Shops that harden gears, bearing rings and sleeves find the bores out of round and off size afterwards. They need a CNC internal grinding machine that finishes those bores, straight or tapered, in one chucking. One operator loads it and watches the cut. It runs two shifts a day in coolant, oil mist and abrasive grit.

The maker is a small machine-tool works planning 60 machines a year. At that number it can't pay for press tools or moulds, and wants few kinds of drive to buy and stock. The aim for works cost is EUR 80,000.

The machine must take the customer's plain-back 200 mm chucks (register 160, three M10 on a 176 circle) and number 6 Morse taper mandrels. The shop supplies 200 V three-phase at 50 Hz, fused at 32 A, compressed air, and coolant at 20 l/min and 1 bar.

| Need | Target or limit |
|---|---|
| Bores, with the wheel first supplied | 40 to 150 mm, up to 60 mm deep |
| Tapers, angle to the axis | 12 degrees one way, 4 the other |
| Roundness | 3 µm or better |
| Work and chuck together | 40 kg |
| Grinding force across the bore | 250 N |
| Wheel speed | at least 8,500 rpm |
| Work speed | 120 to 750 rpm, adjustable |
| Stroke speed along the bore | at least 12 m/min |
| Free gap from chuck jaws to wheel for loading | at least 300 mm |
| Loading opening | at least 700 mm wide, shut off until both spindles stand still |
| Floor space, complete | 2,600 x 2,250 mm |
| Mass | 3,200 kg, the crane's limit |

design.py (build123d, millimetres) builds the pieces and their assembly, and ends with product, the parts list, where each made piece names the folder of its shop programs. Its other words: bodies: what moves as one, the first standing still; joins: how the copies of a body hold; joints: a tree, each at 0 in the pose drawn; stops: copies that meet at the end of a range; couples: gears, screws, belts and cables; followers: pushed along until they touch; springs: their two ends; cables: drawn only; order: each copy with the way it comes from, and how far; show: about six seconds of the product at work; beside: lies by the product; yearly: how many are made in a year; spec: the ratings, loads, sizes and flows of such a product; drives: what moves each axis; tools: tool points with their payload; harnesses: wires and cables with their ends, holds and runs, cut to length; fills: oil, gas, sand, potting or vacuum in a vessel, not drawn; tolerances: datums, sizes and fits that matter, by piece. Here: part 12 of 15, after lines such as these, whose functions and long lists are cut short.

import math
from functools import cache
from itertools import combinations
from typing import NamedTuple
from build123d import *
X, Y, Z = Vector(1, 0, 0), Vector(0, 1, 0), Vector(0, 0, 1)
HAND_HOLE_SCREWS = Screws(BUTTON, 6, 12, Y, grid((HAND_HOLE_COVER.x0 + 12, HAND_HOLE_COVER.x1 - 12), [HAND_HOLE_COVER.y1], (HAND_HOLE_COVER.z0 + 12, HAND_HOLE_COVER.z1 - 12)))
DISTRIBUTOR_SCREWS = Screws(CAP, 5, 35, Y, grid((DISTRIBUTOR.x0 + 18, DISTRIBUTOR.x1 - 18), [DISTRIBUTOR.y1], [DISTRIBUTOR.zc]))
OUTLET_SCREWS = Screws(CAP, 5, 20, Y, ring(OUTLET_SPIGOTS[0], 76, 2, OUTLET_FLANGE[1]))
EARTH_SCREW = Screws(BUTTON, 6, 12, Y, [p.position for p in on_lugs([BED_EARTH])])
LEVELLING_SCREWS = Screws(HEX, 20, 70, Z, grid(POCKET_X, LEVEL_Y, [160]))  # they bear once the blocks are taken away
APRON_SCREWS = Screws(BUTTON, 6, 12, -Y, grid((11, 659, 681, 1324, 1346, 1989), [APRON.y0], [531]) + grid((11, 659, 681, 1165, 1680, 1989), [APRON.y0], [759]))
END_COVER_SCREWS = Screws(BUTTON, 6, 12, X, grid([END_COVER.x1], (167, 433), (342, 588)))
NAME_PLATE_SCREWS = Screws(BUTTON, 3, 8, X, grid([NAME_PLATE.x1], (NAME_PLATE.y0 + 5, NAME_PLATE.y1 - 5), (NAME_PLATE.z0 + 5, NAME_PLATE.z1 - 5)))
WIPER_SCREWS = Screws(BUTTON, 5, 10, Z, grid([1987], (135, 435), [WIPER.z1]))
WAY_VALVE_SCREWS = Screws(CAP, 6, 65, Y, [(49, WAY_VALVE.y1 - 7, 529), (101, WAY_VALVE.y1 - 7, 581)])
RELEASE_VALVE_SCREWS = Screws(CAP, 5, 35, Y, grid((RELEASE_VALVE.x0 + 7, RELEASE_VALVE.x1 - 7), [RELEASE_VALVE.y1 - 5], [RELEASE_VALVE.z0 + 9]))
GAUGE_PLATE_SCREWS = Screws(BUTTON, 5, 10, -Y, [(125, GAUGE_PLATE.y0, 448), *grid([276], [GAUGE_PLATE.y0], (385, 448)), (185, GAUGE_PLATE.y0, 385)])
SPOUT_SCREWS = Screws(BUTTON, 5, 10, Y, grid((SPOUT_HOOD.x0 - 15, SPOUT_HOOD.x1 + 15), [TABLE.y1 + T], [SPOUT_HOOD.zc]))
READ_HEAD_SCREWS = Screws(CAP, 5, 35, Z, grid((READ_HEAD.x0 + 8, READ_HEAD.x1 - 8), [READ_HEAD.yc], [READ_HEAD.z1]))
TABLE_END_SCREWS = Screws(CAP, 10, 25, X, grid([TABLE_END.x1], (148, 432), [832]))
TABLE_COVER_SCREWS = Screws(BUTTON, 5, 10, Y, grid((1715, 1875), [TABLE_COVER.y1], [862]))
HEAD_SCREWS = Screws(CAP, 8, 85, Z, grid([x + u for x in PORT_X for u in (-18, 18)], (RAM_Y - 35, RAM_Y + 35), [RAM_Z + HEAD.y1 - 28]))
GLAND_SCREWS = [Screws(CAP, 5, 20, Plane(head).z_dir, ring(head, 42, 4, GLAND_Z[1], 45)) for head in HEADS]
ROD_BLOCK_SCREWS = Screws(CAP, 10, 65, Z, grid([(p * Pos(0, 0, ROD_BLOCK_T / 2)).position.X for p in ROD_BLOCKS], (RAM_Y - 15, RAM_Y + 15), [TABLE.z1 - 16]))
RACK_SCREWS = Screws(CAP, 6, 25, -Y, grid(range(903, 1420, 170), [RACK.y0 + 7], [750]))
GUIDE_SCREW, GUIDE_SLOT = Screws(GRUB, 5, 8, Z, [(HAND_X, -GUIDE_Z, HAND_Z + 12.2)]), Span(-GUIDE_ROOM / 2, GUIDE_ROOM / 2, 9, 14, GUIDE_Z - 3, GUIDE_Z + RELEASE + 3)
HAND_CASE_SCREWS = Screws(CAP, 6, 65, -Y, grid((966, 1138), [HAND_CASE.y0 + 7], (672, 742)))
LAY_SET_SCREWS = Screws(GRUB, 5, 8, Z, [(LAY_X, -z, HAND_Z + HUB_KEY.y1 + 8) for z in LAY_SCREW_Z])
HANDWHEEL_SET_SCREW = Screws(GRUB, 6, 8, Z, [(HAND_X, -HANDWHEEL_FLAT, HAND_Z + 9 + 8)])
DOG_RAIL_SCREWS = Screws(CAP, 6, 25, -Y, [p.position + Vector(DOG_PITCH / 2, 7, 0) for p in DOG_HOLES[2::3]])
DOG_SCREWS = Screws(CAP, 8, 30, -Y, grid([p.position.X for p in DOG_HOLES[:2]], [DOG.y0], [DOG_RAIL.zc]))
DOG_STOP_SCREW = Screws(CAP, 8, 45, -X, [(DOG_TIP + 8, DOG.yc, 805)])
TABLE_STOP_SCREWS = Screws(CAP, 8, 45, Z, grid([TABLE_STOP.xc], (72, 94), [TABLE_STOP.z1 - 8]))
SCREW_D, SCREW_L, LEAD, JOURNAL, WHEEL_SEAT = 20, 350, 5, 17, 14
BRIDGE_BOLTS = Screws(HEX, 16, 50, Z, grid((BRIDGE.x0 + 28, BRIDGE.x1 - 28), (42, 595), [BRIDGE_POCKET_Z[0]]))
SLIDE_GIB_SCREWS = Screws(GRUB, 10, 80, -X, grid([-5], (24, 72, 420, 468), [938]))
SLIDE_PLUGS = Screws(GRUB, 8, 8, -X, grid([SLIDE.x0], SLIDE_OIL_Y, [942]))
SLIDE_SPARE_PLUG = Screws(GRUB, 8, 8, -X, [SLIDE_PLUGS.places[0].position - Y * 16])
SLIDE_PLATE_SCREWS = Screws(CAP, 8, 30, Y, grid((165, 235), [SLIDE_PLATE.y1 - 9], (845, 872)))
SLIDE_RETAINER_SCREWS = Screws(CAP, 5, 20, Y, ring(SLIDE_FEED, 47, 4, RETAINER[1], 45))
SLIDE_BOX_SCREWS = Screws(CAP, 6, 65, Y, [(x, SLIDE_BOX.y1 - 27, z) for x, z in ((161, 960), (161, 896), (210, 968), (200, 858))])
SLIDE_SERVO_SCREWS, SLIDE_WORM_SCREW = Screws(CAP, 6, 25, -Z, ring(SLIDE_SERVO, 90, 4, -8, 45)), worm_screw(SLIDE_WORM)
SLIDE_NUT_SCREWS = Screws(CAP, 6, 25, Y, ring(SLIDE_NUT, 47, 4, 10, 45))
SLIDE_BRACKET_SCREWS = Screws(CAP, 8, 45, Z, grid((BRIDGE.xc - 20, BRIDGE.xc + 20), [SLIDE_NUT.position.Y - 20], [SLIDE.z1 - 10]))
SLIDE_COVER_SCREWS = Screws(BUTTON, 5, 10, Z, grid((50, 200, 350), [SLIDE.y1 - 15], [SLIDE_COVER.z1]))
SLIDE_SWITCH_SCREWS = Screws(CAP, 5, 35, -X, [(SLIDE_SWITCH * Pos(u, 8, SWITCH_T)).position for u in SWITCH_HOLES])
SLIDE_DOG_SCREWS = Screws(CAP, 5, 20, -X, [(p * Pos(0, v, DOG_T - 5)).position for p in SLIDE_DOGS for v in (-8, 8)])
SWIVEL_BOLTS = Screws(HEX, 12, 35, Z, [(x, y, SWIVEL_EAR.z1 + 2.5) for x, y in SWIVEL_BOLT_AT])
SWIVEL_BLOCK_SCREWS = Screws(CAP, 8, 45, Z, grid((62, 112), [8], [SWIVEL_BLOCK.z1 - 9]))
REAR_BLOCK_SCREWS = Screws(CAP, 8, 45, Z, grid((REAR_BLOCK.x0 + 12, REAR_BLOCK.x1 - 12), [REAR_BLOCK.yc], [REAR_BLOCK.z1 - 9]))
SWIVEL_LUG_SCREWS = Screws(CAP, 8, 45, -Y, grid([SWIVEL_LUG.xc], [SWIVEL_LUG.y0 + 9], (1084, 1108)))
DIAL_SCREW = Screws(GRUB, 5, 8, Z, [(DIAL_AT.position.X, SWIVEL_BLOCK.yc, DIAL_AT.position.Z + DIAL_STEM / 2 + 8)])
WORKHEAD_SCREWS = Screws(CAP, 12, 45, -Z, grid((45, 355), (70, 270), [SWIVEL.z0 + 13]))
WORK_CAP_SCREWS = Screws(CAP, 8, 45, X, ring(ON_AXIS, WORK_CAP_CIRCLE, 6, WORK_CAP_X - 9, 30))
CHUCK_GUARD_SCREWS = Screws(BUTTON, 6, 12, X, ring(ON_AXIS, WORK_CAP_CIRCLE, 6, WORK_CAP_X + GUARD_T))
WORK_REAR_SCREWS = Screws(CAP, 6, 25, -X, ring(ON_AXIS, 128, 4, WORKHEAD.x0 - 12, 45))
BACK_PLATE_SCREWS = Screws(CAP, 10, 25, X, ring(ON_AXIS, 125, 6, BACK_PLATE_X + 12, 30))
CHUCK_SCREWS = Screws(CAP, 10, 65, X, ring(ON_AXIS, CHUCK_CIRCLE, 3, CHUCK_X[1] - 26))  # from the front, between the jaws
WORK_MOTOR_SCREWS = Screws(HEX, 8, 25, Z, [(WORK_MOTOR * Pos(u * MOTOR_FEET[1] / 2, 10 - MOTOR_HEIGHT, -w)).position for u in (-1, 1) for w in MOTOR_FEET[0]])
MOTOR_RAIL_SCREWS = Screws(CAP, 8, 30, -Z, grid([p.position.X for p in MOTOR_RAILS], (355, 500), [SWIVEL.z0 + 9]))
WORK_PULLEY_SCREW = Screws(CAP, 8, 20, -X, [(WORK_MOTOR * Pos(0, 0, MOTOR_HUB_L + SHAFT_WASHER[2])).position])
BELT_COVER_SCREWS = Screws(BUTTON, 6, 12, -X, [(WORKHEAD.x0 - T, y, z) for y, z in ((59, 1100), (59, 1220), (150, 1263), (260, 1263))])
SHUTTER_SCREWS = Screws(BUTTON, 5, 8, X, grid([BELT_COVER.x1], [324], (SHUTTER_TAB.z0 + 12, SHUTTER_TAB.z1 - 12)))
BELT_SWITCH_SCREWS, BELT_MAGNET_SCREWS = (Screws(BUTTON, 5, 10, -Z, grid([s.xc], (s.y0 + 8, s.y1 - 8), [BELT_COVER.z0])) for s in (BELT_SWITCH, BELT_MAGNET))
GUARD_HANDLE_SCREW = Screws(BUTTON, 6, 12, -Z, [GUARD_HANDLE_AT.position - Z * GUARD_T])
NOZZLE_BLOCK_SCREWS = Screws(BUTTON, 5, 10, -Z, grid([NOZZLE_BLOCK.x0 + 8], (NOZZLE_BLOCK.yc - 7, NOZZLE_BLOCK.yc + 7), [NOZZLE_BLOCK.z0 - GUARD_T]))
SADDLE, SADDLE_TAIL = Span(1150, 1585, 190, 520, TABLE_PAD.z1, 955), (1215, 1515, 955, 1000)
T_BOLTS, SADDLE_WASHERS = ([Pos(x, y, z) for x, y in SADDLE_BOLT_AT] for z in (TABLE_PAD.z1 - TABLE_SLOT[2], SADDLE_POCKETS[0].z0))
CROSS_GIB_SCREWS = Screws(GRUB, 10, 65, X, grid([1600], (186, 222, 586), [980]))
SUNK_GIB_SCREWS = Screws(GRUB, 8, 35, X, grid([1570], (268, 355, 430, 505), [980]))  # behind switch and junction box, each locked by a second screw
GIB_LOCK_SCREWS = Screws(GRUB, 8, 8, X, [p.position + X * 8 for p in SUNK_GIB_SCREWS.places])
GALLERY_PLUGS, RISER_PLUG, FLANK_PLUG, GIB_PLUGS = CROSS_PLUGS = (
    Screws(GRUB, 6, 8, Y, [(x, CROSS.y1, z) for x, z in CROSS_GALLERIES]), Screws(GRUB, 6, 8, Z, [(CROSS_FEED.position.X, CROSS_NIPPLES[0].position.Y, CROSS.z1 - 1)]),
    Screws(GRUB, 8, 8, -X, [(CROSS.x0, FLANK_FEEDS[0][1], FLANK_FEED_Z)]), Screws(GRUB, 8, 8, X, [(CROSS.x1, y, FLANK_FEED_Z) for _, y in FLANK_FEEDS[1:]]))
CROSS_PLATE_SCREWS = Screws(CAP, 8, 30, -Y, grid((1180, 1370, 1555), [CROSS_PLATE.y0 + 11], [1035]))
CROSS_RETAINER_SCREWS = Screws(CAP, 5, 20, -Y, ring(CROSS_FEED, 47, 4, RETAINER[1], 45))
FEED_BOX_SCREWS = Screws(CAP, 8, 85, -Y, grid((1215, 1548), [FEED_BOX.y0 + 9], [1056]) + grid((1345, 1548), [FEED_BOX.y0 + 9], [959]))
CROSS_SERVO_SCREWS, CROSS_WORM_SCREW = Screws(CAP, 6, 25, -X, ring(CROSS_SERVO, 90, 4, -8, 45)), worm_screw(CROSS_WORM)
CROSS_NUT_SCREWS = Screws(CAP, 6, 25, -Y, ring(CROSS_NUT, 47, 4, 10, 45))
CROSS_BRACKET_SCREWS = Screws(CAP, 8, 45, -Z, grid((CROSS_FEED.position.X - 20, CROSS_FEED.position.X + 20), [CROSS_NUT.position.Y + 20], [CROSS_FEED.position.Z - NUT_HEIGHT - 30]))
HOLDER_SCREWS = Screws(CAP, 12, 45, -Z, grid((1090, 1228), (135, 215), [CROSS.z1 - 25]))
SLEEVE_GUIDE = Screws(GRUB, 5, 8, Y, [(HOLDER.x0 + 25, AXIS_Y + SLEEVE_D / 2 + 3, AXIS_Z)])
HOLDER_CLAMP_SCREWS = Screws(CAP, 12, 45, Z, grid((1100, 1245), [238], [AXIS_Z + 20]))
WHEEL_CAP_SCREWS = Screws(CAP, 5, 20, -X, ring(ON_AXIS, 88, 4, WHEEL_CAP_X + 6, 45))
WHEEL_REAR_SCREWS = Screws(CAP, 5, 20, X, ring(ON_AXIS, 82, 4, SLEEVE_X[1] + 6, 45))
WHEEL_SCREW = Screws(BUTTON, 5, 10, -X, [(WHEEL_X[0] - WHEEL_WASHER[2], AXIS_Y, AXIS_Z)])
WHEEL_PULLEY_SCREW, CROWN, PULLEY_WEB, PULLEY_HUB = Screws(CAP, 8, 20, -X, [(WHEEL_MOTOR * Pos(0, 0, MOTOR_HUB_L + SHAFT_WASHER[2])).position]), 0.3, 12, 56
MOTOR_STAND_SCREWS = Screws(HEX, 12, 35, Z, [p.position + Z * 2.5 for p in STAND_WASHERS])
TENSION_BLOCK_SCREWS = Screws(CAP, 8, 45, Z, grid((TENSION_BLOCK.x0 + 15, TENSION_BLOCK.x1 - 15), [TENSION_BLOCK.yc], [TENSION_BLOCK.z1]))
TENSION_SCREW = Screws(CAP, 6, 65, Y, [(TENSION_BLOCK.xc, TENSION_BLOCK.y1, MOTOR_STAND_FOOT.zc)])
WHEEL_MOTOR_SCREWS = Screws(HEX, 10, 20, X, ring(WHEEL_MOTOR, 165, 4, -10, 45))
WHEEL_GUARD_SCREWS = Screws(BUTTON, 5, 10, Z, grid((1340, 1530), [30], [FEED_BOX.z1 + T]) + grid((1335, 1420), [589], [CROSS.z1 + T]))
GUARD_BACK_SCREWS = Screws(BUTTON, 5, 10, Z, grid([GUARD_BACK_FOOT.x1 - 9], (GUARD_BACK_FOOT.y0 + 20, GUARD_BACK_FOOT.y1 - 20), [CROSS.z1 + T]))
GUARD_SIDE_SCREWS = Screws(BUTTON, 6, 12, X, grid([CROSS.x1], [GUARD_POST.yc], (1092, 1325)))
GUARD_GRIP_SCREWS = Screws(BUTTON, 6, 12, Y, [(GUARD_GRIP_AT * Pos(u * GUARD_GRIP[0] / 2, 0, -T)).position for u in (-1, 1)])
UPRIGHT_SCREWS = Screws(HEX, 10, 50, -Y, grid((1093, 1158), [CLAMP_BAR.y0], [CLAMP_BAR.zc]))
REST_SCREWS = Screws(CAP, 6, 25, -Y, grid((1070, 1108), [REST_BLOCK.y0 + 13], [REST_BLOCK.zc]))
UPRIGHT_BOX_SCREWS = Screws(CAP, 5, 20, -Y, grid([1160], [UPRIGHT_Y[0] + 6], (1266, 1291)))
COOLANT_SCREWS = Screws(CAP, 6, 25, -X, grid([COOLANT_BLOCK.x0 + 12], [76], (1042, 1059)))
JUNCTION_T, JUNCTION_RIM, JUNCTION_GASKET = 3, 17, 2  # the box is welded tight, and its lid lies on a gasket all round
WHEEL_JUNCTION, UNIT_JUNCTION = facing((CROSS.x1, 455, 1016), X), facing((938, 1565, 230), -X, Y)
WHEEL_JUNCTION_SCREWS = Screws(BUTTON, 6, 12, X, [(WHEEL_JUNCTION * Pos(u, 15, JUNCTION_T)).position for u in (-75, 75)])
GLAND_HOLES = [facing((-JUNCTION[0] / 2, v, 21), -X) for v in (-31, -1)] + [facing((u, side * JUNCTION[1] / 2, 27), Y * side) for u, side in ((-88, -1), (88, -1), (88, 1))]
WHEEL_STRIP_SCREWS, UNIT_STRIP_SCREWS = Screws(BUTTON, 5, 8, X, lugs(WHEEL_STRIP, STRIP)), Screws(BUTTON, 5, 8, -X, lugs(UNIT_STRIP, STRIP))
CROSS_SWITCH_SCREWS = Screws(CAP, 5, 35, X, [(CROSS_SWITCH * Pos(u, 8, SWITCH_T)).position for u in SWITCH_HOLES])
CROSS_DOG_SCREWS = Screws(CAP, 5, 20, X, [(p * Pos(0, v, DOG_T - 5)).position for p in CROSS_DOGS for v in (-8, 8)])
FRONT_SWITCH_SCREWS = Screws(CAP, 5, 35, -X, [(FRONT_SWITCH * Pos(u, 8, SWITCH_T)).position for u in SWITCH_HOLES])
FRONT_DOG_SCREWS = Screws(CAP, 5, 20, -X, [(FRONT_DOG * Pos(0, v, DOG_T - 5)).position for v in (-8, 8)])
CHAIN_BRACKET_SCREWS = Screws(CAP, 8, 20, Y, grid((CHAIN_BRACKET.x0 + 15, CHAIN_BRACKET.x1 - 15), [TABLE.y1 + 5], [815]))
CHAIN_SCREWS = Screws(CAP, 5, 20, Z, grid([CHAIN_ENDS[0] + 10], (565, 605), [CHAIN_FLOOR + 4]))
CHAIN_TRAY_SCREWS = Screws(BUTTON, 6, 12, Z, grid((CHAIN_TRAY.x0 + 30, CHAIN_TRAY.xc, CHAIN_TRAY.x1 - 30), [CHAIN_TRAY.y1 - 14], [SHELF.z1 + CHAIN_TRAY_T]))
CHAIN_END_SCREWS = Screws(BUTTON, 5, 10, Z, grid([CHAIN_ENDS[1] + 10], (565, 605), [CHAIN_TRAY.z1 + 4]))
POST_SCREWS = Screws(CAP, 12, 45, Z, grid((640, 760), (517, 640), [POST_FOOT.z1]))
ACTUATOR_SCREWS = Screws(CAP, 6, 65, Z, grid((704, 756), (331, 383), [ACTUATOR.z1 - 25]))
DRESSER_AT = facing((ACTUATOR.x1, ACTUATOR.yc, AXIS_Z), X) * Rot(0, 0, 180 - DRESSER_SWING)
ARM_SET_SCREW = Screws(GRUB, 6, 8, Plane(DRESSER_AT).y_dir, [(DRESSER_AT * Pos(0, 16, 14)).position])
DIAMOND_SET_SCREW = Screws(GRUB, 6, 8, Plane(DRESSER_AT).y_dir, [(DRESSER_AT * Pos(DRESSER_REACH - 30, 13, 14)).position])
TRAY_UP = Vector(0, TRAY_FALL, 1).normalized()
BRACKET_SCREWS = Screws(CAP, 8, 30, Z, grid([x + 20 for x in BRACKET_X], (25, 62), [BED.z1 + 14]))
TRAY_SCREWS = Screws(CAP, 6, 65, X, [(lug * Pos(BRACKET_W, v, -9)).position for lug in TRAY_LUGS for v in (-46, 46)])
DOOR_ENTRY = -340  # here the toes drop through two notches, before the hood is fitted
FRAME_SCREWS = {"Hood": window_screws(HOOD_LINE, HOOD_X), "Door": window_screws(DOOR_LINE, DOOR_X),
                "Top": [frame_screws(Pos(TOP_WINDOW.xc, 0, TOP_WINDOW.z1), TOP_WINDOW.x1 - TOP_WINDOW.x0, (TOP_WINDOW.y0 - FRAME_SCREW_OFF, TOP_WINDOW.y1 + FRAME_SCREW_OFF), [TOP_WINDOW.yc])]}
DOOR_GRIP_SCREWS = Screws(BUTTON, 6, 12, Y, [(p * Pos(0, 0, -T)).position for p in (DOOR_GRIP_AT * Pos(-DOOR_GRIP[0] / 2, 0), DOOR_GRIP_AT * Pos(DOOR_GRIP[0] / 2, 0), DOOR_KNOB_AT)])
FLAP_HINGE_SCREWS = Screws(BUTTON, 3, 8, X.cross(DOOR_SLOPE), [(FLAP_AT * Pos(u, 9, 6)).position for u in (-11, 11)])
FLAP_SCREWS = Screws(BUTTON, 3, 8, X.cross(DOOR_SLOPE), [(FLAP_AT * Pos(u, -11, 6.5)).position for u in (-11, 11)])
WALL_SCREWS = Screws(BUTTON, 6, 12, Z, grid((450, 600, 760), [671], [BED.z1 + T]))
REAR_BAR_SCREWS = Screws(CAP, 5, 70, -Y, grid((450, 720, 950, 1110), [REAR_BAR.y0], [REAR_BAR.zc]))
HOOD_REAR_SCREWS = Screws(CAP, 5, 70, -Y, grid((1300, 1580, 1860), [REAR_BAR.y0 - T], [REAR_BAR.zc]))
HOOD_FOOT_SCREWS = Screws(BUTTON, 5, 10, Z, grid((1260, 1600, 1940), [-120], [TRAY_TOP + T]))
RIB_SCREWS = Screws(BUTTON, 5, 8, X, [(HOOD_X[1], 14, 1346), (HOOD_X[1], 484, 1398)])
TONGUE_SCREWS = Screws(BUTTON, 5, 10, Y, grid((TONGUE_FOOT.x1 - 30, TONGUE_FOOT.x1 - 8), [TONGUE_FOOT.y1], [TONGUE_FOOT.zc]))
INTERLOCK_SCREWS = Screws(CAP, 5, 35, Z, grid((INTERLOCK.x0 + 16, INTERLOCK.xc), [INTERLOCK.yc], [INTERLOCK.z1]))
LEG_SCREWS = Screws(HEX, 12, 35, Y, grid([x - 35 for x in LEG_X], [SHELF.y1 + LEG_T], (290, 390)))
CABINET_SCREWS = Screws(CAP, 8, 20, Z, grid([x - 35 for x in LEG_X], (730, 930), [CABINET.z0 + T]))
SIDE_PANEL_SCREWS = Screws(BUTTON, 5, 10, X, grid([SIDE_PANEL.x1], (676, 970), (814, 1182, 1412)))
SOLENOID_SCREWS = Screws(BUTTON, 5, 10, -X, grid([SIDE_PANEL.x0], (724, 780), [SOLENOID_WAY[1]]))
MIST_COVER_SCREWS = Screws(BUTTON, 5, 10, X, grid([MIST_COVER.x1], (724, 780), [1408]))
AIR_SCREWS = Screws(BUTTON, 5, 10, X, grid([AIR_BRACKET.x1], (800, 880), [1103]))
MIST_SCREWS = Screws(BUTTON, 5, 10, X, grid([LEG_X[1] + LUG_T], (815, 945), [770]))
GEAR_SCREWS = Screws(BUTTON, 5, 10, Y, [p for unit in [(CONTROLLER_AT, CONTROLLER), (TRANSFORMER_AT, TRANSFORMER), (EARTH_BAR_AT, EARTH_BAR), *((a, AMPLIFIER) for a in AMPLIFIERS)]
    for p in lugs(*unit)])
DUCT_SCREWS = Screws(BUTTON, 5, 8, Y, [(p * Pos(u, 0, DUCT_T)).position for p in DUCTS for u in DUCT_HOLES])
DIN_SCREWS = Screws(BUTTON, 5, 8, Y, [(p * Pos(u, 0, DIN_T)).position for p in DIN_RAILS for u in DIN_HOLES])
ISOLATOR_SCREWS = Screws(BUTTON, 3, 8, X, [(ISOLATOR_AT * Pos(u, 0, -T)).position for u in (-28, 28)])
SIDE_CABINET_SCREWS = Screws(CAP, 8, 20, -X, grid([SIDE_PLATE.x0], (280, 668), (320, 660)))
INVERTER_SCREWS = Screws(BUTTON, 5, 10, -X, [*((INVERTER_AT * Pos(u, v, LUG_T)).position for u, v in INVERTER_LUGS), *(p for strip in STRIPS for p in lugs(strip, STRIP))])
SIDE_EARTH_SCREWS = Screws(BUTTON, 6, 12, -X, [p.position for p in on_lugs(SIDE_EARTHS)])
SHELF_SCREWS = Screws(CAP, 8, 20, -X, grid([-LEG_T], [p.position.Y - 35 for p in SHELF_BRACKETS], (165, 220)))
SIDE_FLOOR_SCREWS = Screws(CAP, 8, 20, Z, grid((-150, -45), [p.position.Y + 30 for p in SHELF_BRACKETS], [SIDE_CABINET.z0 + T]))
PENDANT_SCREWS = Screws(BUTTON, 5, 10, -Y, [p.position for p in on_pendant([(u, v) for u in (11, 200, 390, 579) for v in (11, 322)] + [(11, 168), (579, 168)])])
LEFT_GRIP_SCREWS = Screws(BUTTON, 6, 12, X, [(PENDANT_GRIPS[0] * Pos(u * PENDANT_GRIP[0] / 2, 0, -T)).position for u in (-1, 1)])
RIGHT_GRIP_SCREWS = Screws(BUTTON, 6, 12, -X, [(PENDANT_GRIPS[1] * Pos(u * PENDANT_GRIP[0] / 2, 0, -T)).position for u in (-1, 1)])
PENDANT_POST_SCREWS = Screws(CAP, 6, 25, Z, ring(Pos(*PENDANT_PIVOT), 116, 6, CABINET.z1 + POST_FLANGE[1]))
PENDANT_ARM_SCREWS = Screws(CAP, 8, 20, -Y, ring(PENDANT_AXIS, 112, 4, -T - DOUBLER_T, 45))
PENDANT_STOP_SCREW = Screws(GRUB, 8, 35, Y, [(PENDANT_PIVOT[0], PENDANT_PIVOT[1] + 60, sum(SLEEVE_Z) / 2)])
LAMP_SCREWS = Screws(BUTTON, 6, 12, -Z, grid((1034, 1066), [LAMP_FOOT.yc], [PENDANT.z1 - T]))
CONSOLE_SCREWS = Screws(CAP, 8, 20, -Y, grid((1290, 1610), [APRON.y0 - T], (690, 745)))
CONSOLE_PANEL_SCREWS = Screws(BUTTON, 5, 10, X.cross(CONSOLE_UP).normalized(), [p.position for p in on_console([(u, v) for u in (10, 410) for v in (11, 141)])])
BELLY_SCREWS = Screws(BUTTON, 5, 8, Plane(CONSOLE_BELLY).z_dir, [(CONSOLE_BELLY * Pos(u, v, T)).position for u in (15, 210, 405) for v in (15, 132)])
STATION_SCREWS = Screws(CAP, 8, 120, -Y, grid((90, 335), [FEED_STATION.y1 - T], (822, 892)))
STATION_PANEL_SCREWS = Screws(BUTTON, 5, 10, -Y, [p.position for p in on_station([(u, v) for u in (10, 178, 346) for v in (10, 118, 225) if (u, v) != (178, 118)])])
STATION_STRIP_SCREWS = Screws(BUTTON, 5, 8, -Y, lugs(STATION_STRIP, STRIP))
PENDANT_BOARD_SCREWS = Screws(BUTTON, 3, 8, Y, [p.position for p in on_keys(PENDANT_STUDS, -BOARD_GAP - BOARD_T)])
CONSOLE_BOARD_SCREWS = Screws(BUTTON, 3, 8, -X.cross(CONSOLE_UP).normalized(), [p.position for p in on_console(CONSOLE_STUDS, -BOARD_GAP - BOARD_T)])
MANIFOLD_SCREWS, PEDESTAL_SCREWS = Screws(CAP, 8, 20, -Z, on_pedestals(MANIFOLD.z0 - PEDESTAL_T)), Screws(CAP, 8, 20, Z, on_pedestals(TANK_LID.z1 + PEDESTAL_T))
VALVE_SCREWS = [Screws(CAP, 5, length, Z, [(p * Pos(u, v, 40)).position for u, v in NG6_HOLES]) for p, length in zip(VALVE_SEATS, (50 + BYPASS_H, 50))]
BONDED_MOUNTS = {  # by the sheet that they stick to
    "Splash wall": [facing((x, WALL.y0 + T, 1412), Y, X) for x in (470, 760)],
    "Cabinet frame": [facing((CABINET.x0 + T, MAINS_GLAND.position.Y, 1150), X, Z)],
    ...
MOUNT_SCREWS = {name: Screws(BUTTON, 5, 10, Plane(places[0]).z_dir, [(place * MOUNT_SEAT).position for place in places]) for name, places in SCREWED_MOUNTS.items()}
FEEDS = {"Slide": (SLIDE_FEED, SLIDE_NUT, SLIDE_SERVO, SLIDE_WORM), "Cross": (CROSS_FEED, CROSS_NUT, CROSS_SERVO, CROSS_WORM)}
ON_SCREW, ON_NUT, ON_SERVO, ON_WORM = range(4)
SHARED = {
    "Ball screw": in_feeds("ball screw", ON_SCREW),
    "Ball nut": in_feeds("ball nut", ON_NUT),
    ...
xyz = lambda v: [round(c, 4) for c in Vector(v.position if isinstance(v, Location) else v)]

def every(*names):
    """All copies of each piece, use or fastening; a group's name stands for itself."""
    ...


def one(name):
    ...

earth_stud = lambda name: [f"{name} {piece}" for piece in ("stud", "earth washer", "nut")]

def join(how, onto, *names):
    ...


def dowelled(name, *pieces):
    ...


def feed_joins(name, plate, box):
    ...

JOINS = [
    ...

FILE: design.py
    *dowelled("Head dowel-1", "Bed", "Left cylinder head"), *dowelled("Head dowel-2", "Bed", "Right cylinder head"),
    *dowelled("Slide plate dowel", "Bridge", "Slide bearing plate"), *dowelled("Cross plate dowel", "Cross slide", "Cross bearing plate"),
    *feed_joins("Slide", "Slide bearing plate", "Slide worm box"), *feed_joins("Cross", "Cross bearing plate", "Feed box"), *join("press", "Work slide", "Swivel pin"),
    *join("glue", "Work slide", "Swivel scale"), *join("press", "Work spindle", "Work front inner ring", "Work rear inner ring"),
    *join("weld", "Chuck guard shroud-1", "Chuck guard back", "Chuck guard wing"), *join("weld", "Belt cover-1", "Belt cover floor", "Belt cover flange", "Belt hinge pin"),
    *join("weld", "Belt cover floor", "Belt door striker"), *join("weld", "Belt door-1", "Belt hinge socket"),
    *join("clamp", "Spindle holder-1", "Spindle sleeve"), *join("press", "Wheel spindle-1", "Wheel inner ring", "Wheel pulley"),
    *join("weld", "Motor stand", "Front stand gusset", "Rear stand gusset"),
    *join("weld", "Wheel belt guard-1", "Wheel belt guard post", "Wheel belt guard baffle"),
    *join("press", "Wheelhead box", "Wheelhead box stud"), *join("press", "Unit box", "Unit box stud"), *join("press", "Hood rib-2", "Rib nut"),
    *join("weld", "Tray-1", "Tray end", "Sill", "Door bar", "Tray lug", "Tray sump", "Sump end"), *join("weld", "Tray sump", "Sump end", "Drain spigot-1"),
    *join("weld", "Drain spigot-2", "Drain spigot-3"),
    *(pair for k in (1, 2) for pair in join("glue", f"Tray end-{k}", f"Door buffer-{k}")),
    *join("weld", "Hood-1", "Hood rib", "Hood standoff"), *join("glue", "Hood-1", "Hood pane gasket"), *join("weld", "Door-1", "Door rib", "Door standoff", "Top standoff"),
    *join("press", "Door-1", "Roller nut", "Tongue nut"), *join("press", "Chain tray", "Chain nut"),
    *join("glue", "Door-1", "Door pane gasket", "Top pane gasket"), *([one(f"{name} pane"), one(f"{name} pane gasket"), "glue"] for name in FRAME_SCREWS),
    *join("weld", "Cabinet-1", "Cabinet frame", "Partition", "Post doubler"), *join("weld", "Cabinet frame", "Cabinet hinge pin", "Cabinet door stop"),
    *join("press", "Cabinet-1", "Gear stud", "Cabinet nut", "Floor bush"), *join("press", "Splash wall", "Wall nut", "Wall bush"), *join("press", "Partition", "Partition bush"), *join("press", "Bed", "Bed bush"),
    *join("snap", "Cabinet-1", "Cable entry", "Mains gland"), *(pair for name in BONDED_MOUNTS for pair in join("glue", name, f"{name} mount")),
    *(pair for k in (1, 2) for pair in join("press", f"Cabinet leg-{k}", f"Leg bush-{k}")), *join("press", "Post doubler", "Roof bush"), *join("press", "Inverter plate", "Inverter bush"),
    *join("press", "Cabinet side panel", "Panel bush"), *join("snap", "Cabinet frame", "Filter fan"),
    *join("press", "Cabinet frame", "Side panel nut"), *join("press", "Cabinet side panel", "Air set nut"), *join("press", "Inverter cabinet", "Inverter mount nut"),
    *join("weld", "Wheelhead box", "Wheelhead box frame"), *join("weld", "Unit box", "Unit box frame"), *join("press", "Sill", "Sill nut"), *join("press", "Rear bar", "Bar plug"),
    *join("press", "Pendant frame", "Pendant nut"), *join("press", "Console body", "Console nut", "Belly nut"), *join("press", "Station frame", "Station nut"),
    *join("weld", "Cabinet door-1", "Cabinet hinge socket"), *join("press", "Cabinet door-1", "Cabinet door stud"), *join("snap", "Cabinet door-1", "Outlet filter"),
    *join("snap", "Mounting rail-1", "Breaker", "Control breaker", "Contactor", "Power supply", "Safety relay"), *join("snap", "Mounting rail-2", "Terminal row"),
    *join("weld", "Inverter frame", "Inverter cabinet", "Inverter rim", "Inverter hinge pin"), *join("weld", "Inverter door-1", "Inverter hinge socket"), *join("press", "Inverter door-1", "Inverter door stud"),
    *join("glue", "Cabinet door-1", "Cabinet gasket"), *join("glue", "Inverter door-1", "Inverter gasket"),
    *join("weld", "Pendant post", "Post flange"), *join("weld", "Pendant case", "Pendant frame", "Pendant doubler"), *join("press", "Pendant case", "Pendant bush"),
    *join("glue", "Pendant panel-1", "Key plate"), *join("press", "Key plate", "Pendant standoff"), *join("snap", "Pendant panel-1", "Meter", "Wheel change lamp", "Pilot lamp"),
    *join("solder", "Pendant board-1", "Pendant ivory key", "Pendant green key", "Pendant red key", "Long display", "Pendant display"),
    *join("weld", "Console body-1", "Console back"), *join("press", "Console back", "Console bush"), *join("press", "Console panel-1", "Console standoff"),
    *join("solder", "Console board-1", "Console ivory key", "Console green key", "Console black key", "Console display"),
    *join("weld", "Station case", "Station frame"), *join("press", "Station case", "Station bush", "Station strip nut"),
    *join("weld", "Tank-1", "Tank frame", "Baffle", "Tank foot"), *join("weld", "Tank frame", "Strap", "Tank boss", "Lifting eye"), *join("press", "Tank frame", "Clinch nut M6"),
    *join("press", "Pump motor shaft-1", "Pump rotor"),  # the rotor slides onto the shaft, whose key drives it
    *(pair for k in (1, 2) for pair in join("weld", f"Pedestal-{k}", f"Pedestal rib-{k}")),
]


def joint(kind, moves, on, at, axis, limits=None, **more):
    return {"name": moves, "type": kind, "on": on, "moves": moves, "at": xyz(at), "axis": xyz(axis), **({"range": list(limits)} if limits else {}), **more}


def stop(name, at, *between):
    return {"joint": name, "at": at, "between": every(*between)}


def couple(follows, drive, follower, driver, **more):
    return {"follows": follows, "drive": drive, "between": [one(follower), one(driver)], **more}


def drive(name, case, output, rated, peak, speed):
    return {"joint": name, "by": [one(case), one(output)], "rated": rated, "peak": peak, "speed": speed, "brake": False}


def put(way, travel, *names, **more):
    return {"put": every(*names), "from": xyz(way), "travel": travel, **more}


def led(path, *names):
    return {"put": every(*names), "path": [xyz(move) for move in path]}


def fasten(*sets, free=2, then=()):
    """Screws come in along their axis, from free beyond their length; then: the moves by which they get there, seen from their place."""
    return [led([s.way * (s.length + free), *then], s) if then else put(s.way, s.length + free, s) for s in sets]


def group(name, first, *steps):
    return {"group": name, "steps": [{"put": every(*first)}, *steps]}


def bearing(way, travel, name, *numbers):
    return [put(way, travel, f"{name} inner ring-{k}", f"{name} outer ring-{k}") for k in numbers]


def hung_door(name, out, side, *fittings):
    """The door gets its hinge sockets, fittings and latch, and is lowered onto the hinge pins."""
    return [group(f"{name} door", [f"{name} door"], put(side, 20, f"{name} hinge socket"), *fittings,
        put(out, 80, f"{name} latch housing", f"{name} latch spindle"), put(-out, 80, f"{name} latch nut"), put(-out, 20, f"{name} latch cam")),
            put(side, 20, f"{name} hinge pin"), led([Z * 22, out * 40], f"@{name} door")]


def door_fittings(name, out):
    stud, *on_stud = earth_stud(f"{name} door")
    return put(out, 30, stud), *(put(-out, 30, piece) for piece in on_stud), put(-out, 25, f"{name} gasket")


def earth_screws(name, screws, then=()):
    return [led([screws.way * 20, *then], f"{name} earth washer"), *fasten(screws, free=20, then=then)]


def mounts(*names):
    return [step for name in names for step in (put(MOUNT_SCREWS[name].way, 15, f"{name} mount"), *fasten(MOUNT_SCREWS[name]))]


def junction_box(name, gland, at, screws, small=()):
    """The box with its terminal strip, and a gland in each hole."""
    out, glands = Plane(at).z_dir, []
    for k, hole in enumerate(GLAND_HOLES, 1):
        way, from_rim = Plane(at * hole).z_dir, Plane(at).x_dir * math.copysign(JUNCTION_RIM, -hole.position.X) + Plane(at).y_dir * 5
        glands += [put(way, 12, every(*small, f"{gland} gland")[k - 1]), led([-way * 25, from_rim, out * 50], f"{gland} gland nut-{k}")]
    stud, *on_stud = earth_stud(f"{name} box")
    return group(f"{name} box", [f"{name} box"], put(out, 50, f"{name} box frame"), put(-out, 30, stud), *glands, *(put(out, 50, piece) for piece in on_stud),
                 put(out, 50, f"{name} strip"), *fasten(screws, free=45))


def feed_screw(name, way, nut_screws):
    """The ball screw with its bracket and stop collars."""
    return group(f"{name} screw", [f"{name} ball screw", f"{name} ball nut"], put(-way, SCREW_L, f"{name} nut bracket"), *fasten(nut_screws),
                 *(step for piece in ("buffer", "collar") for step in (put(-way, 50, f"{name} stop {piece}-1"), put(way, 180, f"{name} stop {piece}-2"))))


def feed_drive(name, way, plate, box, plate_screws, retainer_screws, box_screws, servo_screws, set_screw):
    """The bearings go into their plate and the worm wheel onto the screw, then the box over it; the servo is pushed into the worm, whose set screw is tightened through a plugged hole."""
    inward = -servo_screws.way
    return [group(f"{name} plate", [plate], put(-way, 10, f"{name} screw seal")), put(way, 90, f"@{name} plate"), *fasten(plate_screws), put(way, 45, f"{name} plate dowel"),
            *bearing(way, 80, f"{name} bearing", 1, 2), put(way, 60, f"{name} screw locknut"), put(way, 60, f"{name} bearing retainer"), *fasten(retainer_screws),
            put(Plane(FEEDS[name][ON_SCREW]).y_dir, 6, f"{name} wheel key"), put(way, 40, f"{name} worm wheel"), put(way, 12, f"{name} wheel locknut"), put(way, 70, box), *fasten(box_screws),
            group(f"{name} holder", [f"{name} seal holder"], put(-inward, 10, f"{name} worm seal")),
            group(f"{name} worm", [f"{name} worm"], *bearing(-inward, 30, f"{name} worm bearing", 1), *bearing(inward, 12, f"{name} worm tail", 1)),
            put(-inward, 180, f"@{name} worm"), put(-inward, 20, f"@{name} holder"), put(-inward, 40, f"{name} servo", f"{name} servo shaft"), *fasten(servo_screws),
            *fasten(set_screw, free=35), put(set_screw.way, 10, f"{name} key plug")]


def cylinder_head(k, name, out):
    """The head with its gland, seals, union and bleed plug."""
    return [group(f"{name} gland", [f"Rod gland-{k}"], put(out, 15, f"Rod seal-{k}"), put(-out, 10, f"Gland seal-{k}"), put(out, 8, f"Rod wiper-{k}")),
            group(f"{name} head", [f"{name} cylinder head"], put(out, 25, f"@{name} gland"), *fasten(GLAND_SCREWS[k - 1]), put(Y, 15, f"Cylinder union-{k}"), put(Z, 10, f"Bleed plug-{k}"))]


def from_pockets(name, places, rise, middle):
    """Pieces that come into side pockets and drop into place."""
    return [led([Z * rise, X * math.copysign(70, place.position.X - middle)], copy) for copy, place in zip(every(name), places)]


def in_pedestals(screws):
    """Screws that come in between a pedestal's flanges."""
    return [led([screws.way * (screws.length + 2), out * 40], *screws.copies[k:k + 2]) for k, out in ((0, -X), (2, X))]


def glazing(name):
    """Standoffs, gasket, pane and frame all come from inside."""
    sets, standoffs = FRAME_SCREWS[name], iter(every(f"{name} standoff"))
    inside = sum((screws.way for screws in sets), Vector()).normalized()
    return [*(put(screws.way, 15, *(next(standoffs) for _ in screws.places)) for screws in sets),
            *(put(inside, 40, f"{name} {piece}") for piece in ("pane gasket", "pane", "pane frame")), *fasten(*sets)]


CONSOLE_OUT, FLAP_OUT = CONSOLE_PANEL_SCREWS.way, FLAP_SCREWS.way
ORDER = [
    # bed, hand drive, cylinder and table
    group("outlet", ["Drain spigot-2"], put(-Y, 10, "Drain spigot-3")),
    group("bed", ["Bed"], put(-Z, 680, "Way union"), put(Y, 15, "Drain union", "Hose tail"), put(Y, 50, "@outlet"), *fasten(OUTLET_SCREWS),
          *earth_screws("Bed", EARTH_SCREW)),
    {"put": every("Floor block")}, put(Z, 50, "@bed"),
    *(step for side, out in ((0, -Y), (1, Y)) for step in (put(out, 70, *every("Levelling nut")[side::2]), led([Z * 59, out * 70], *LEVELLING_SCREWS.copies[side::2]))),
    put(Z, 15, "Filler plug"), put(X, 20, "End cover", "Name plate"), put(Z, 60, "Way end cover"), put(Y, 20, "Way oil valve", "Release valve", "Way oil distributor", "Hand hole cover"),
    *fasten(END_COVER_SCREWS, NAME_PLATE_SCREWS, WIPER_SCREWS, WAY_VALVE_SCREWS, RELEASE_VALVE_SCREWS, DISTRIBUTOR_SCREWS, HAND_HOLE_SCREWS),
    group("gauges", ["Gauge plate"], put(-Y, 50, "Way oil gauge", "Way oil throttle"), put(Y, 45, "Gauge ring nut")), put(-Y, 50, "@gauges"), *fasten(GAUGE_PLATE_SCREWS),
    put(-Y, 25, "Hand drive bush-1"), put(Y, 25, "Hand drive bush-2"), put(Z, 100, "Rack pinion"), put(-Y, 260, "Lay shaft"), put(Y, 40, "Pinion key"),
    put(-Y, 20, "Left apron", "Right apron"), put(-Y, 50, "Middle apron"), *fasten(APRON_SCREWS),
    group("plunger", ["Release plunger"], put(Y, 10, "Plunger seal"), put(-Y, 35, "Hand shaft")),
    group("release cylinder", ["Release cylinder"], put(Y, 10, "Release union"), put(-Y, 60, "@plunger"), *fasten(GUIDE_SCREW)), put(-Y, 90, "@release cylinder"),
    put(-Y, 130, "Lay gear"), put(-Y, 40, "Lay gear key"), *fasten(LAY_SET_SCREWS), put(-Y, 110, "Thrust washer"), put(-Y, 110, "Return spring"),

    group("hand case", ["Hand case"], put(-Y, 25, "Hand drive bush-3")), put(-Y, 130, "@hand case"), *fasten(HAND_CASE_SCREWS), put(Z, 15, "Oil hole screw"),
    put(-Y, 45, "Handwheel", "Handwheel dial"), *fasten(HANDWHEEL_SET_SCREW), put(-Y, 15, "Crank handle"),
    *cylinder_head(1, "Left", -X), *cylinder_head(2, "Right", X), group("tube", ["Cylinder tube"], put(-X, 12, "Tube seal-1"), put(X, 12, "Tube seal-2")),
    group("cylinder", ["Piston"], put(-X, 20, "Piston seal-1"), put(X, 20, "Piston seal-2"), put(-X, 25, "Piston rod-1"), put(X, 25, "Piston rod-2"), put(X, 1120, "@tube"),
          put(-X, 600, "@Left head"), put(X, 600, "@Right head"), put(-X, 50, "Rod block-1"), put(X, 50, "Rod block-2"), put(-X, 25, "Rod nut-1"), put(X, 25, "Rod nut-2")),
    put(Z, 110, "@cylinder"), *fasten(HEAD_SCREWS), put(Z, 120, "Head dowel"), put(Z, 30, "Table read head"), *fasten(READ_HEAD_SCREWS),
    group("table", ["Table"], put(-Z, 25, "Rack", "Table wiper", "Vee wiper"), put(X, 760, "T-bolt"), put(X, 20, "Table end"), put(-Y, 20, "Dog rail"), put(Y, 10, "Table scale", "Spout hood"),
          *fasten(SPOUT_SCREWS, RACK_SCREWS, TABLE_END_SCREWS, DOG_RAIL_SCREWS), put(-Y, 20, "Table dog"), put(-X, 20, "Dog stop nut"), *fasten(DOG_SCREWS, DOG_STOP_SCREW)),
    put(Z, 80, "@table"), *fasten(ROD_BLOCK_SCREWS), put(Z, 40, "Table stop", "Table cover"), *fasten(TABLE_STOP_SCREWS, TABLE_COVER_SCREWS),
    # wheelhead
    feed_screw("Cross", -Y, CROSS_NUT_SCREWS),
    group("saddle", ["Saddle"], put(Z, 60, "@Cross screw"), *fasten(CROSS_BRACKET_SCREWS), put(X, 20, "Cross dog", "Saddle nipple-2"), put(-X, 10, "Saddle nipple-1", "Front dog"), put(Z, 10, "Saddle wiper"),
          *fasten(CROSS_DOG_SCREWS, FRONT_DOG_SCREWS)),
    put(Z, 50, "@saddle"), *from_pockets("Saddle washer", T_BOLTS, 20, SADDLE.xc), *from_pockets("Saddle nut", T_BOLTS, 18, SADDLE.xc),
    group("cross slide", ["Cross slide"], *fasten(*CROSS_PLUGS), put(Z, 20, "Spindle holder"), *fasten(HOLDER_SCREWS), put(-Z, 145, "Holder dowel")), put(-Y, 580, "@cross slide"), put(Y, 480, "Cross gib"),
    *fasten(CROSS_GIB_SCREWS, SUNK_GIB_SCREWS, GIB_LOCK_SCREWS, free=20), put(X, 20, "Cross gib nut", "Cross nipple"),
    *feed_drive("Cross", -Y, "Cross bearing plate", "Feed box", CROSS_PLATE_SCREWS, CROSS_RETAINER_SCREWS, FEED_BOX_SCREWS, CROSS_SERVO_SCREWS, CROSS_WORM_SCREW),
    put(Z, 15, "Feed box plug-1", "Mist union"), put(-Y, 15, "Feed end plug"),
    group("wheel shaft", ["Wheel spindle"], *bearing(-X, 80, "Wheel", 2, 1), put(-X, 50, "Wheel bearing locknut-1")),
    group("preload ring", ["Preload ring"], put(-X, 15, "Preload spring")),
    group("wheel spindle", ["Spindle sleeve"], *fasten(SLEEVE_GUIDE), put(-X, 420, "@wheel shaft"), put(X, 150, "@preload ring"), *bearing(X, 135, "Wheel", 3, 4), put(X, 105, "Wheel bearing locknut-2"),
          put(-X, 50, "Wheel cap"), put(X, 105, "Wheel rear cap"), *fasten(WHEEL_CAP_SCREWS, WHEEL_REAR_SCREWS), put(X, 65, "Wheel pulley"), put(X, 15, "Wheel tail locknut")),
    put(-X, 400, "@wheel spindle"), *fasten(HOLDER_CLAMP_SCREWS), put(-X, 40, "Quill"), put(-X, 30, "Grinding wheel"), put(-X, 5, "Wheel washer"), *fasten(WHEEL_SCREW),
    group("motor stand", ["Motor stand"], put(X + Z, 30, "Front stand gusset", "Rear stand gusset")),
    put(Z, 30, "@motor stand"), put(Z, 30, "Tension block"), put(Z, 10, "Stand washer"), *fasten(MOTOR_STAND_SCREWS, TENSION_BLOCK_SCREWS, TENSION_SCREW), put(X, 70, "Wheel motor", "Wheel motor shaft"),
    *(led([X * 22, way * 60], *WHEEL_MOTOR_SCREWS.copies[k:k + 1]) for k, way in enumerate((-Y, Z, Y, Z - Y))),
    put(-X, 55, "Wheel motor pulley"), put(-X, 20, "Wheel pulley washer"), *fasten(WHEEL_PULLEY_SCREW), {"put": every("Wheel belt"), "in_place": "wound"},
    put(Z, 150, "Wheel belt guard back"), *fasten(GUARD_BACK_SCREWS),
    group("wheel belt guard", ["Wheel belt guard"], put(X, 20, "Wheel belt guard post"), put(Y, 20, "Wheel belt guard baffle"),
          put(-Y, 20, "Belt guard grip"), *fasten(GUARD_GRIP_SCREWS)),
    led([Z * 30, X * 480], "@wheel belt guard"), put(X, 20, "Wheel belt guard side"), *fasten(WHEEL_GUARD_SCREWS, GUARD_SIDE_SCREWS),
    put(-Y, 20, "Upright"), put(-X, 20, "Coolant block"), put(-Y, 20, "Clamp bar", "Rest block"), put(Z, 80, "Upright box"), *fasten(UPRIGHT_SCREWS, REST_SCREWS, UPRIGHT_BOX_SCREWS, COOLANT_SCREWS),
    put(-X, 15, "Wheelhead valve"), put(-X, 15, "Coolant nozzle"), put(-Y, 10, "Coolant plug"), put(Z, 15, "Coolant inlet"),
    junction_box("Wheelhead", "Junction", WHEEL_JUNCTION, WHEEL_STRIP_SCREWS, ["Switch gland"]), put(X, 20, "@Wheelhead box"), *fasten(WHEEL_JUNCTION_SCREWS), *mounts("Flank", "Ledge", "Corner", "Bed"),
    put(X, 20, "Cross limit switch", "Cross switch plunger"), put(-X, 20, "Front limit switch", "Front switch plunger"), *fasten(CROSS_SWITCH_SCREWS, FRONT_SWITCH_SCREWS), put(Y, 15, "Bed bush"),
    put(Y, 30, "Chain bracket"), *fasten(CHAIN_BRACKET_SCREWS), group("chain tray", ["Chain tray"], put(-Z, 10, "Chain nut")), put(Z, 30, "@chain tray"), *fasten(CHAIN_TRAY_SCREWS),
    put(Y, 150, "Drag chain", "Chain upper run", "Chain lower run"), *fasten(CHAIN_SCREWS, CHAIN_END_SCREWS, free=40),
    # bridge and tray
    put(Z, 110, "Bridge"), led([Z * 52, -X * 60], *BRIDGE_BOLTS.copies[:2]), led([Z * 52, X * 60], *BRIDGE_BOLTS.copies[2:]), put(-X, 15, "Bridge gland"),
    put(-X, 15, "Slide limit switch", "Slide switch plunger"), *fasten(SLIDE_SWITCH_SCREWS), put(Z, 200, "Bridge dowel"), put(Z, 10, "Bridge wiper"),
    put(-Y, 260, "Tray bracket"), *fasten(BRACKET_SCREWS, free=15, then=[-X * 33, -Y * 200]),
    group("sump", ["Tray sump"], put(-X, 20, "Sump end-1"), put(X, 20, "Sump end-2"), put(-Z, 10, "Drain spigot-1")), group("sill", ["Sill"], led([-Z * 4, -Y * 30], "Sill nut")),
    group("tray", ["Tray"], put(Z, 70, "@sill"), put(Z, 70, "Door bar"), put(-X, 20, "Tray end-1"), put(X, 20, "Tray end-2"), put(-TRAY_UP, 10, "Tray lug"), put(-Z, 20, "@sump"),
          put(Z, 30, "Door buffer")),
    put(X.cross(TRAY_UP), 320, "@tray"), *fasten(TRAY_SCREWS), led([-Z * 15, -Y * 60, Z * 200], "Feed box plug-2"),
    # work slide and workhead
    feed_screw("Slide", Y, SLIDE_NUT_SCREWS), put(Z, 60, "@Slide screw"), put(-Y, 660, "Work slide"), put(-Y, 810, "Slide gib"), *fasten(SLIDE_GIB_SCREWS, SLIDE_PLUGS, SLIDE_SPARE_PLUG, SLIDE_BRACKET_SCREWS),
    put(-X, 20, "Slide gib nut", "Slide dog"), put(Y, 10, "Slide nipple"),
    group("slide box", ["Slide worm box"], put(Z, 10, "Slide box plug")),
    *feed_drive("Slide", Y, "Slide bearing plate", "@slide box", SLIDE_PLATE_SCREWS, SLIDE_RETAINER_SCREWS, SLIDE_BOX_SCREWS, SLIDE_SERVO_SCREWS, SLIDE_WORM_SCREW),
    put(Z, 120, "Slide cover", "Swivel pin", "Swivel block", "Rear block", "Swivel scale"), *fasten(SLIDE_DOG_SCREWS, SLIDE_COVER_SCREWS, SWIVEL_BLOCK_SCREWS, REAR_BLOCK_SCREWS),
    group("work spindle", ["Work spindle"], put(-X, 570, "Work cap"), *bearing(-X, 530, "Work front", 2), put(-X, 500, "Inner spacer", "Outer spacer"),
          *bearing(-X, 480, "Work front", 1), put(-X, 460, "Work front locknut")),
    group("chuck guard", ["Chuck guard back"], put(X, 20, "Chuck guard shroud"), put(X, 20, "Chuck guard wing"), put(Z, 20, "Chuck guard handle", "Nozzle block"),
          *fasten(GUARD_HANDLE_SCREW, NOZZLE_BLOCK_SCREWS), put(Y, 10, "Nozzle inlet"), put(X, 15, "Guard valve")),
    group("workhead", ["Swivel plate"], put(Z, 20, "Workhead", "Motor rail"), *fasten(WORKHEAD_SCREWS, MOTOR_RAIL_SCREWS), put(-Z, 45, "Workhead dowel"), put(Y, 200, *every("T-nut")[2:]),
          put(Y, 60, *every("T-nut")[:2]), put(X, 540, "@work spindle"), *bearing(-X, 155, "Work rear", 1), put(-X, 135, "Work rear cap"), *fasten(WORK_REAR_SCREWS),
          put(-X, 135, "Work spacer"), put(Z, 20, "Work key"), put(-X, 80, "Work pulley"), put(-X, 20, "Work tail locknut"), *fasten(WORK_CAP_SCREWS, free=12), put(X, 30, "@chuck guard"), *fasten(CHUCK_GUARD_SCREWS),
          put(-Y, 20, "Swivel lug", "Work nipple-1"), put(Y, 10, "Work nipple-2"), *fasten(SWIVEL_LUG_SCREWS)),
    put(Z, 70, "@workhead"), put(Z, 20, "Swivel washer"), *fasten(SWIVEL_BOLTS),
    put(-Y, 70, "Dial gauge", "Gauge plunger"), *fasten(DIAL_SCREW, free=8), put(-Y, 65, "Adjuster-1"), put(Y, 80, "Adjuster-2"),
    put(X, 170, "Back plate"), *fasten(BACK_PLATE_SCREWS, free=140), put(X, 130, "Chuck"), *fasten(CHUCK_SCREWS, free=130),
    put(Z, 30, "Work motor", "Work motor shaft"), *fasten(WORK_MOTOR_SCREWS), put(-X, 55, "Work motor pulley"), put(-X, 10, "Work pulley washer"), *fasten(WORK_PULLEY_SCREW),
    group("belt cover", ["Belt cover-1"], put(Y, 20, "Belt cover floor"), put(X, 20, "Belt cover flange"), put(-X, 20, "Belt door striker"),
          put(Z, 20, "Belt door switch"), *fasten(BELT_SWITCH_SCREWS), put(Y, 12, "Belt gland"), led([-Y * 20, -X * 130], "Belt gland nut"),
          led([-X * 60, -Y * 40, -X * 150], "Belt cover shutter"), *fasten(SHUTTER_SCREWS)),
    put(-X, 130, "@belt cover"), *fasten(BELT_COVER_SCREWS, free=210),
    {"put": every("Work belt"), "in_place": "wound"}, *hung_door("Belt", -X, -Y, put(X, 25, "Interlock magnet"), *fasten(BELT_MAGNET_SCREWS)),
    # dresser
    put(Z, 30, "Dresser post"), *fasten(POST_SCREWS), put(Z, 20, "Dresser actuator", "Dresser shaft"), *fasten(ACTUATOR_SCREWS), put(X, 10, "Jet union"),
    group("dresser arm", ["Dresser arm"], put(Plane(DRESSER_AT).x_dir, 50, "Diamond")), put(X, 30, "@dresser arm"), *fasten(ARM_SET_SCREW, DIAMOND_SET_SCREW, free=60),
    put(X, 12, "Guard nozzle"),
    # cabinets
    put(Y, 30, "Cabinet leg"), *fasten(LEG_SCREWS), put(X, 20, "Mist unit", "Leg bush"), *fasten(MIST_SCREWS),
    group("cabinet frame", ["Cabinet frame"], led([-X * 10, -Y * 330], "Side panel nut")),
    group("cabinet", ["Cabinet"], put(-Y, 30, "Gear stud"), put(Y, 330, "Cabinet nut", "Partition", "Post doubler"), put(Y, 330, "@cabinet frame"), put(-X, 20, "Cabinet door stop"),
          led([Z * 35, Y * 320], "Cable entry", "Floor bush"), led([X * 20, Y * 260], "Partition bush", "Partition mount"),
          led([X * 30, Y * 260], "Cabinet frame mount"), *(led([Plane(at).z_dir * 30, Y * 200], copy) for copy, at in zip(every("Cabinet mount"), BONDED_MOUNTS["Cabinet"])),
          led([-Z * 30, Y * 300], "Roof bush"), put(-X, 12, "Interlock gland"), led([X * 60, -Z * 40, Y * 330], "Interlock gland nut"), put(-Z, 12, "Mains gland")),
    put(Z, 30, "@cabinet"), *fasten(CABINET_SCREWS, free=30, then=[Y * 300]), put(-Z, 15, "Leg nut"), put(Z, 20, "Cabinet eye bolt"), put(-Z, 15, "Cabinet eye nut"),
    group("switchgear", ["Gear plate"], put(Y, 20, "Controller", "Servo amplifier", "Transformer", "Earth bar", "Mounting rail", "Cable duct"), *fasten(GEAR_SCREWS, DIN_SCREWS),
          *fasten(DUCT_SCREWS, free=60), put(Y, 20, "Breaker", "Control breaker", "Contactor", "Power supply", "Safety relay", "Terminal row")),
    put(Y, 330, "Gear back nut"), put(Y, 330, "@switchgear"), put(Y, 330, "Gear nut"), put(-X, 70, "Isolator", "Filter fan"), *fasten(ISOLATOR_SCREWS, free=55, then=[Y * 170]), *mounts("Dresser"),
    group("side panel", ["Cabinet side panel"], put(-X, 10, "Air set nut"), put(X, 20, "Coolant solenoid", "Data plate", "Panel bush"), put(X, 70, "Mist cover"), *fasten(SOLENOID_SCREWS, MIST_COVER_SCREWS),
          put(-Z, 20, "Small outlet", "Solenoid union-1"), put(Y, 25, "Solenoid union-2")),
    put(X, 20, "@side panel"), *fasten(SIDE_PANEL_SCREWS), put(X, 20, "Air set", "Regulator knob", "Pressure switch"), *fasten(AIR_SCREWS),
    put(-X, 20, "Shelf bracket"), *fasten(SHELF_SCREWS),
    group("inverter cabinet", ["Inverter cabinet"], put(-X, 190, "Inverter frame"), put(-X, 20, "Inverter rim-1"), put(-X, 20, "Inverter rim-2"),
          put(Y, 12, "Motor gland"), led([-Y * 50, -X * 190], "Motor gland nut"), led([-Z * 50, -Y * 20, -X * 190], "Inverter mount nut"), *mounts("Inverter")), put(-X, 30, "@inverter cabinet"),
    *fasten(SIDE_FLOOR_SCREWS, free=40, then=[-X * 160]), put(-Z, 15, "Shelf nut"),
    *earth_screws("Inverter", SIDE_EARTH_SCREWS, [Y * 40, -X * 180]), put(-X, 190, "Inverter plate"), *fasten(SIDE_CABINET_SCREWS),
    put(-X, 190, "Inverter", "Inverter strip", "Inverter bush"), *fasten(INVERTER_SCREWS),
    # stations on the front
    group("console body", ["Console body"], led([-CONSOLE_OUT * 3, X * 430], "Console nut"), led([-BELLY_SCREWS.way * 3, X * 430], "Belly nut")),
    group("console", ["Console back"], put(-Y, 200, "@console body"), led([-Y * 60, Z * 125, CONSOLE_OUT * 160], "Console bush")), put(-Y, 30, "@console"),
    *fasten(CONSOLE_SCREWS, free=40, then=[Z * 65, CONSOLE_OUT * 160]), put(BELLY_SCREWS.way, 20, "Console belly plate"), *fasten(BELLY_SCREWS),
    put(-Y, 30, "Station carrier"), group("station frame", ["Station frame"], put(Y, 80, "Station nut")),
    group("station case", ["Station case"], put(Y, 10, "Station strip nut"), put(-Y, 80, "@station frame"), put(-Y, 80, "Station strip", "Station bush"), *fasten(STATION_STRIP_SCREWS, free=70)),
    put(-Y, 30, "@station case"), *fasten(STATION_SCREWS),
    group("console board", ["Console board"], put(CONSOLE_OUT, 10, "Console ivory key", "Console green key", "Console black key", "Console display")),
    group("console panel", ["Console panel"], put(CONSOLE_OUT, 15, "Console standoff"), put(-CONSOLE_OUT, 25, "@console board"), *fasten(CONSOLE_BOARD_SCREWS),
          put(CONSOLE_OUT, 50, "Console selector", "Table joystick", "Table speed knob"), put(-CONSOLE_OUT, 45, "Console ring nut")), put(CONSOLE_OUT, 50, "@console panel"),
              *fasten(CONSOLE_PANEL_SCREWS),
    group("station panel", ["Station panel"], put(-Y, 50, "Station selector", "Station stop button", "Station start button", "Station speed knob", "Pulse dial"),
        put(Y, 45, "Station ring nut", "Station panel mount")),
    put(-Y, 50, "@station panel"), *fasten(STATION_PANEL_SCREWS),
    # hood and door
    group("splash wall", ["Splash wall"], put(Y, 10, "Wall nut", "Wall bush", "Splash wall mount")), put(Z, 30, "@splash wall"), *fasten(WALL_SCREWS), led([-Y * 30, Z * 60], "Rear bar"),
    put(-X, 20, "Bar plug-1"), put(X, 20, "Bar plug-2"), put(-Y, 60, "Bar sleeve"), *fasten(REAR_BAR_SCREWS), put(Z, 20, "Door interlock"), *fasten(INTERLOCK_SCREWS),
    group("hood rib", ["Hood rib-2"], put(-X, 10, "Rib nut")),
    group("hood", ["Hood"], put(-X, 20, "Hood rib-1"), put(X, 20, "@hood rib"), *glazing("Hood")),

    group("door", ["Door"], put(-X, 20, "Door rib-1"), put(X, 20, "Door rib-2"), put(-Y, 20, "Door grip", "Door knob"), *fasten(DOOR_GRIP_SCREWS), *glazing("Door"), *glazing("Top"),
          put(-Y, 10, "Tongue nut", *every("Roller nut")[:2]), put(Y, 10, *every("Roller nut")[2:]), put(Y, 10, "Front roller"), put(-Y, 10, "Rear roller"),
          put(FLAP_OUT, 20, "Flap"), put(FLAP_OUT, 20, "Flap hinge leaf", "Flap hinge knuckle"),
          put(Y, 10, "Interlock tongue"), *fasten(FLAP_HINGE_SCREWS, FLAP_SCREWS, TONGUE_SCREWS)),
    led([X * DOOR_ENTRY, Z * 490], "@door"), put(X, 820, "@hood"), *fasten(HOOD_REAR_SCREWS, RIB_SCREWS), *fasten(HOOD_FOOT_SCREWS, then=[Y * 40, X * 800]),
    # pendant
    group("post", ["Pendant post"], put(-Z, 20, "Post flange")), put(Z, 30, "@post"), *fasten(PENDANT_POST_SCREWS),
    group("pendant board", ["Pendant board"], put(-Y, 10, "Pendant ivory key", "Pendant green key", "Pendant red key", "Long display", "Pendant display")),
    group("key plate", ["Key plate"], put(-Y, 15, "Pendant standoff")),
    group("pendant panel", ["Pendant panel"], put(Y, 10, "@key plate"), put(Y, 25, "@pendant board"), *fasten(PENDANT_BOARD_SCREWS),
          put(-Y, 50, "Meter", "Wheel change lamp", "Pilot lamp", "Pendant selector", "Feed selector", "Work speed knob", "Cross joystick", "Blanking plug", "Power lamp", "Emergency stop"), put(Y, 45, "Pendant ring nut", "Pendant panel mount")),
    group("pendant frame", ["Pendant frame"], put(Y, 260, "Pendant nut")),
    group("pendant", ["Pendant case"], put(-Y, 260, "Pendant doubler", "Pendant case mount"), put(-Y, 260, "@pendant frame"),
          put(-Y, 260, "Pendant bush"), put(Y, 20, "Pendant arm"), put(-X, 20, "Pendant grip-1"), put(X, 20, "Pendant grip-2"), put(Z, 20, "Pendant eye bolt"),
        led([-Z * 25, -X * 20, -Y * 60], "Pendant eye nut"), put(Z, 20, "Lamp foot", "Lamp head", "Lamp bezel", "Lamp glass"),
          *fasten(PENDANT_ARM_SCREWS, free=260), *fasten(LEFT_GRIP_SCREWS, RIGHT_GRIP_SCREWS, LAMP_SCREWS, free=30, then=[-Y * 60])),
    put(Z, 110, "@pendant"), *fasten(PENDANT_STOP_SCREW), put(Y, 15, "Pendant stop nut"), put(-Y, 50, "@pendant panel"), *fasten(PENDANT_SCREWS),
    # power unit
    *(group(f"pedestal {k}", [f"Pedestal-{k}"], put(out, 40, f"Pedestal rib-{k}")) for k, out in ((1, -X), (2, X))),
    group("manifold", ["Manifold"], put(-Y, 40, "Relief valve"), put(-Y, 10, "Manifold plug-1", "Manifold plug-2"), put(Z, 10, "Manifold plug-3"), put(-Y, 15, "Pressure gauge"),
          *(put(Plane(place).z_dir, 15, copy) for copy, place in zip(every("Manifold union"), SHARED["Hose union"]["Manifold union"])),
          put(Z, 10, *every("Port seal")[:8]), put(Z, 20, "Bypass valve"), put(Z, 10, *every("Port seal")[8:]), put(Z, 20, "Direction valve"),
          put(-Z, 20, "@pedestal 1"), put(-Z, 20, "@pedestal 2"), *fasten(*VALVE_SCREWS), *in_pedestals(MANIFOLD_SCREWS)),
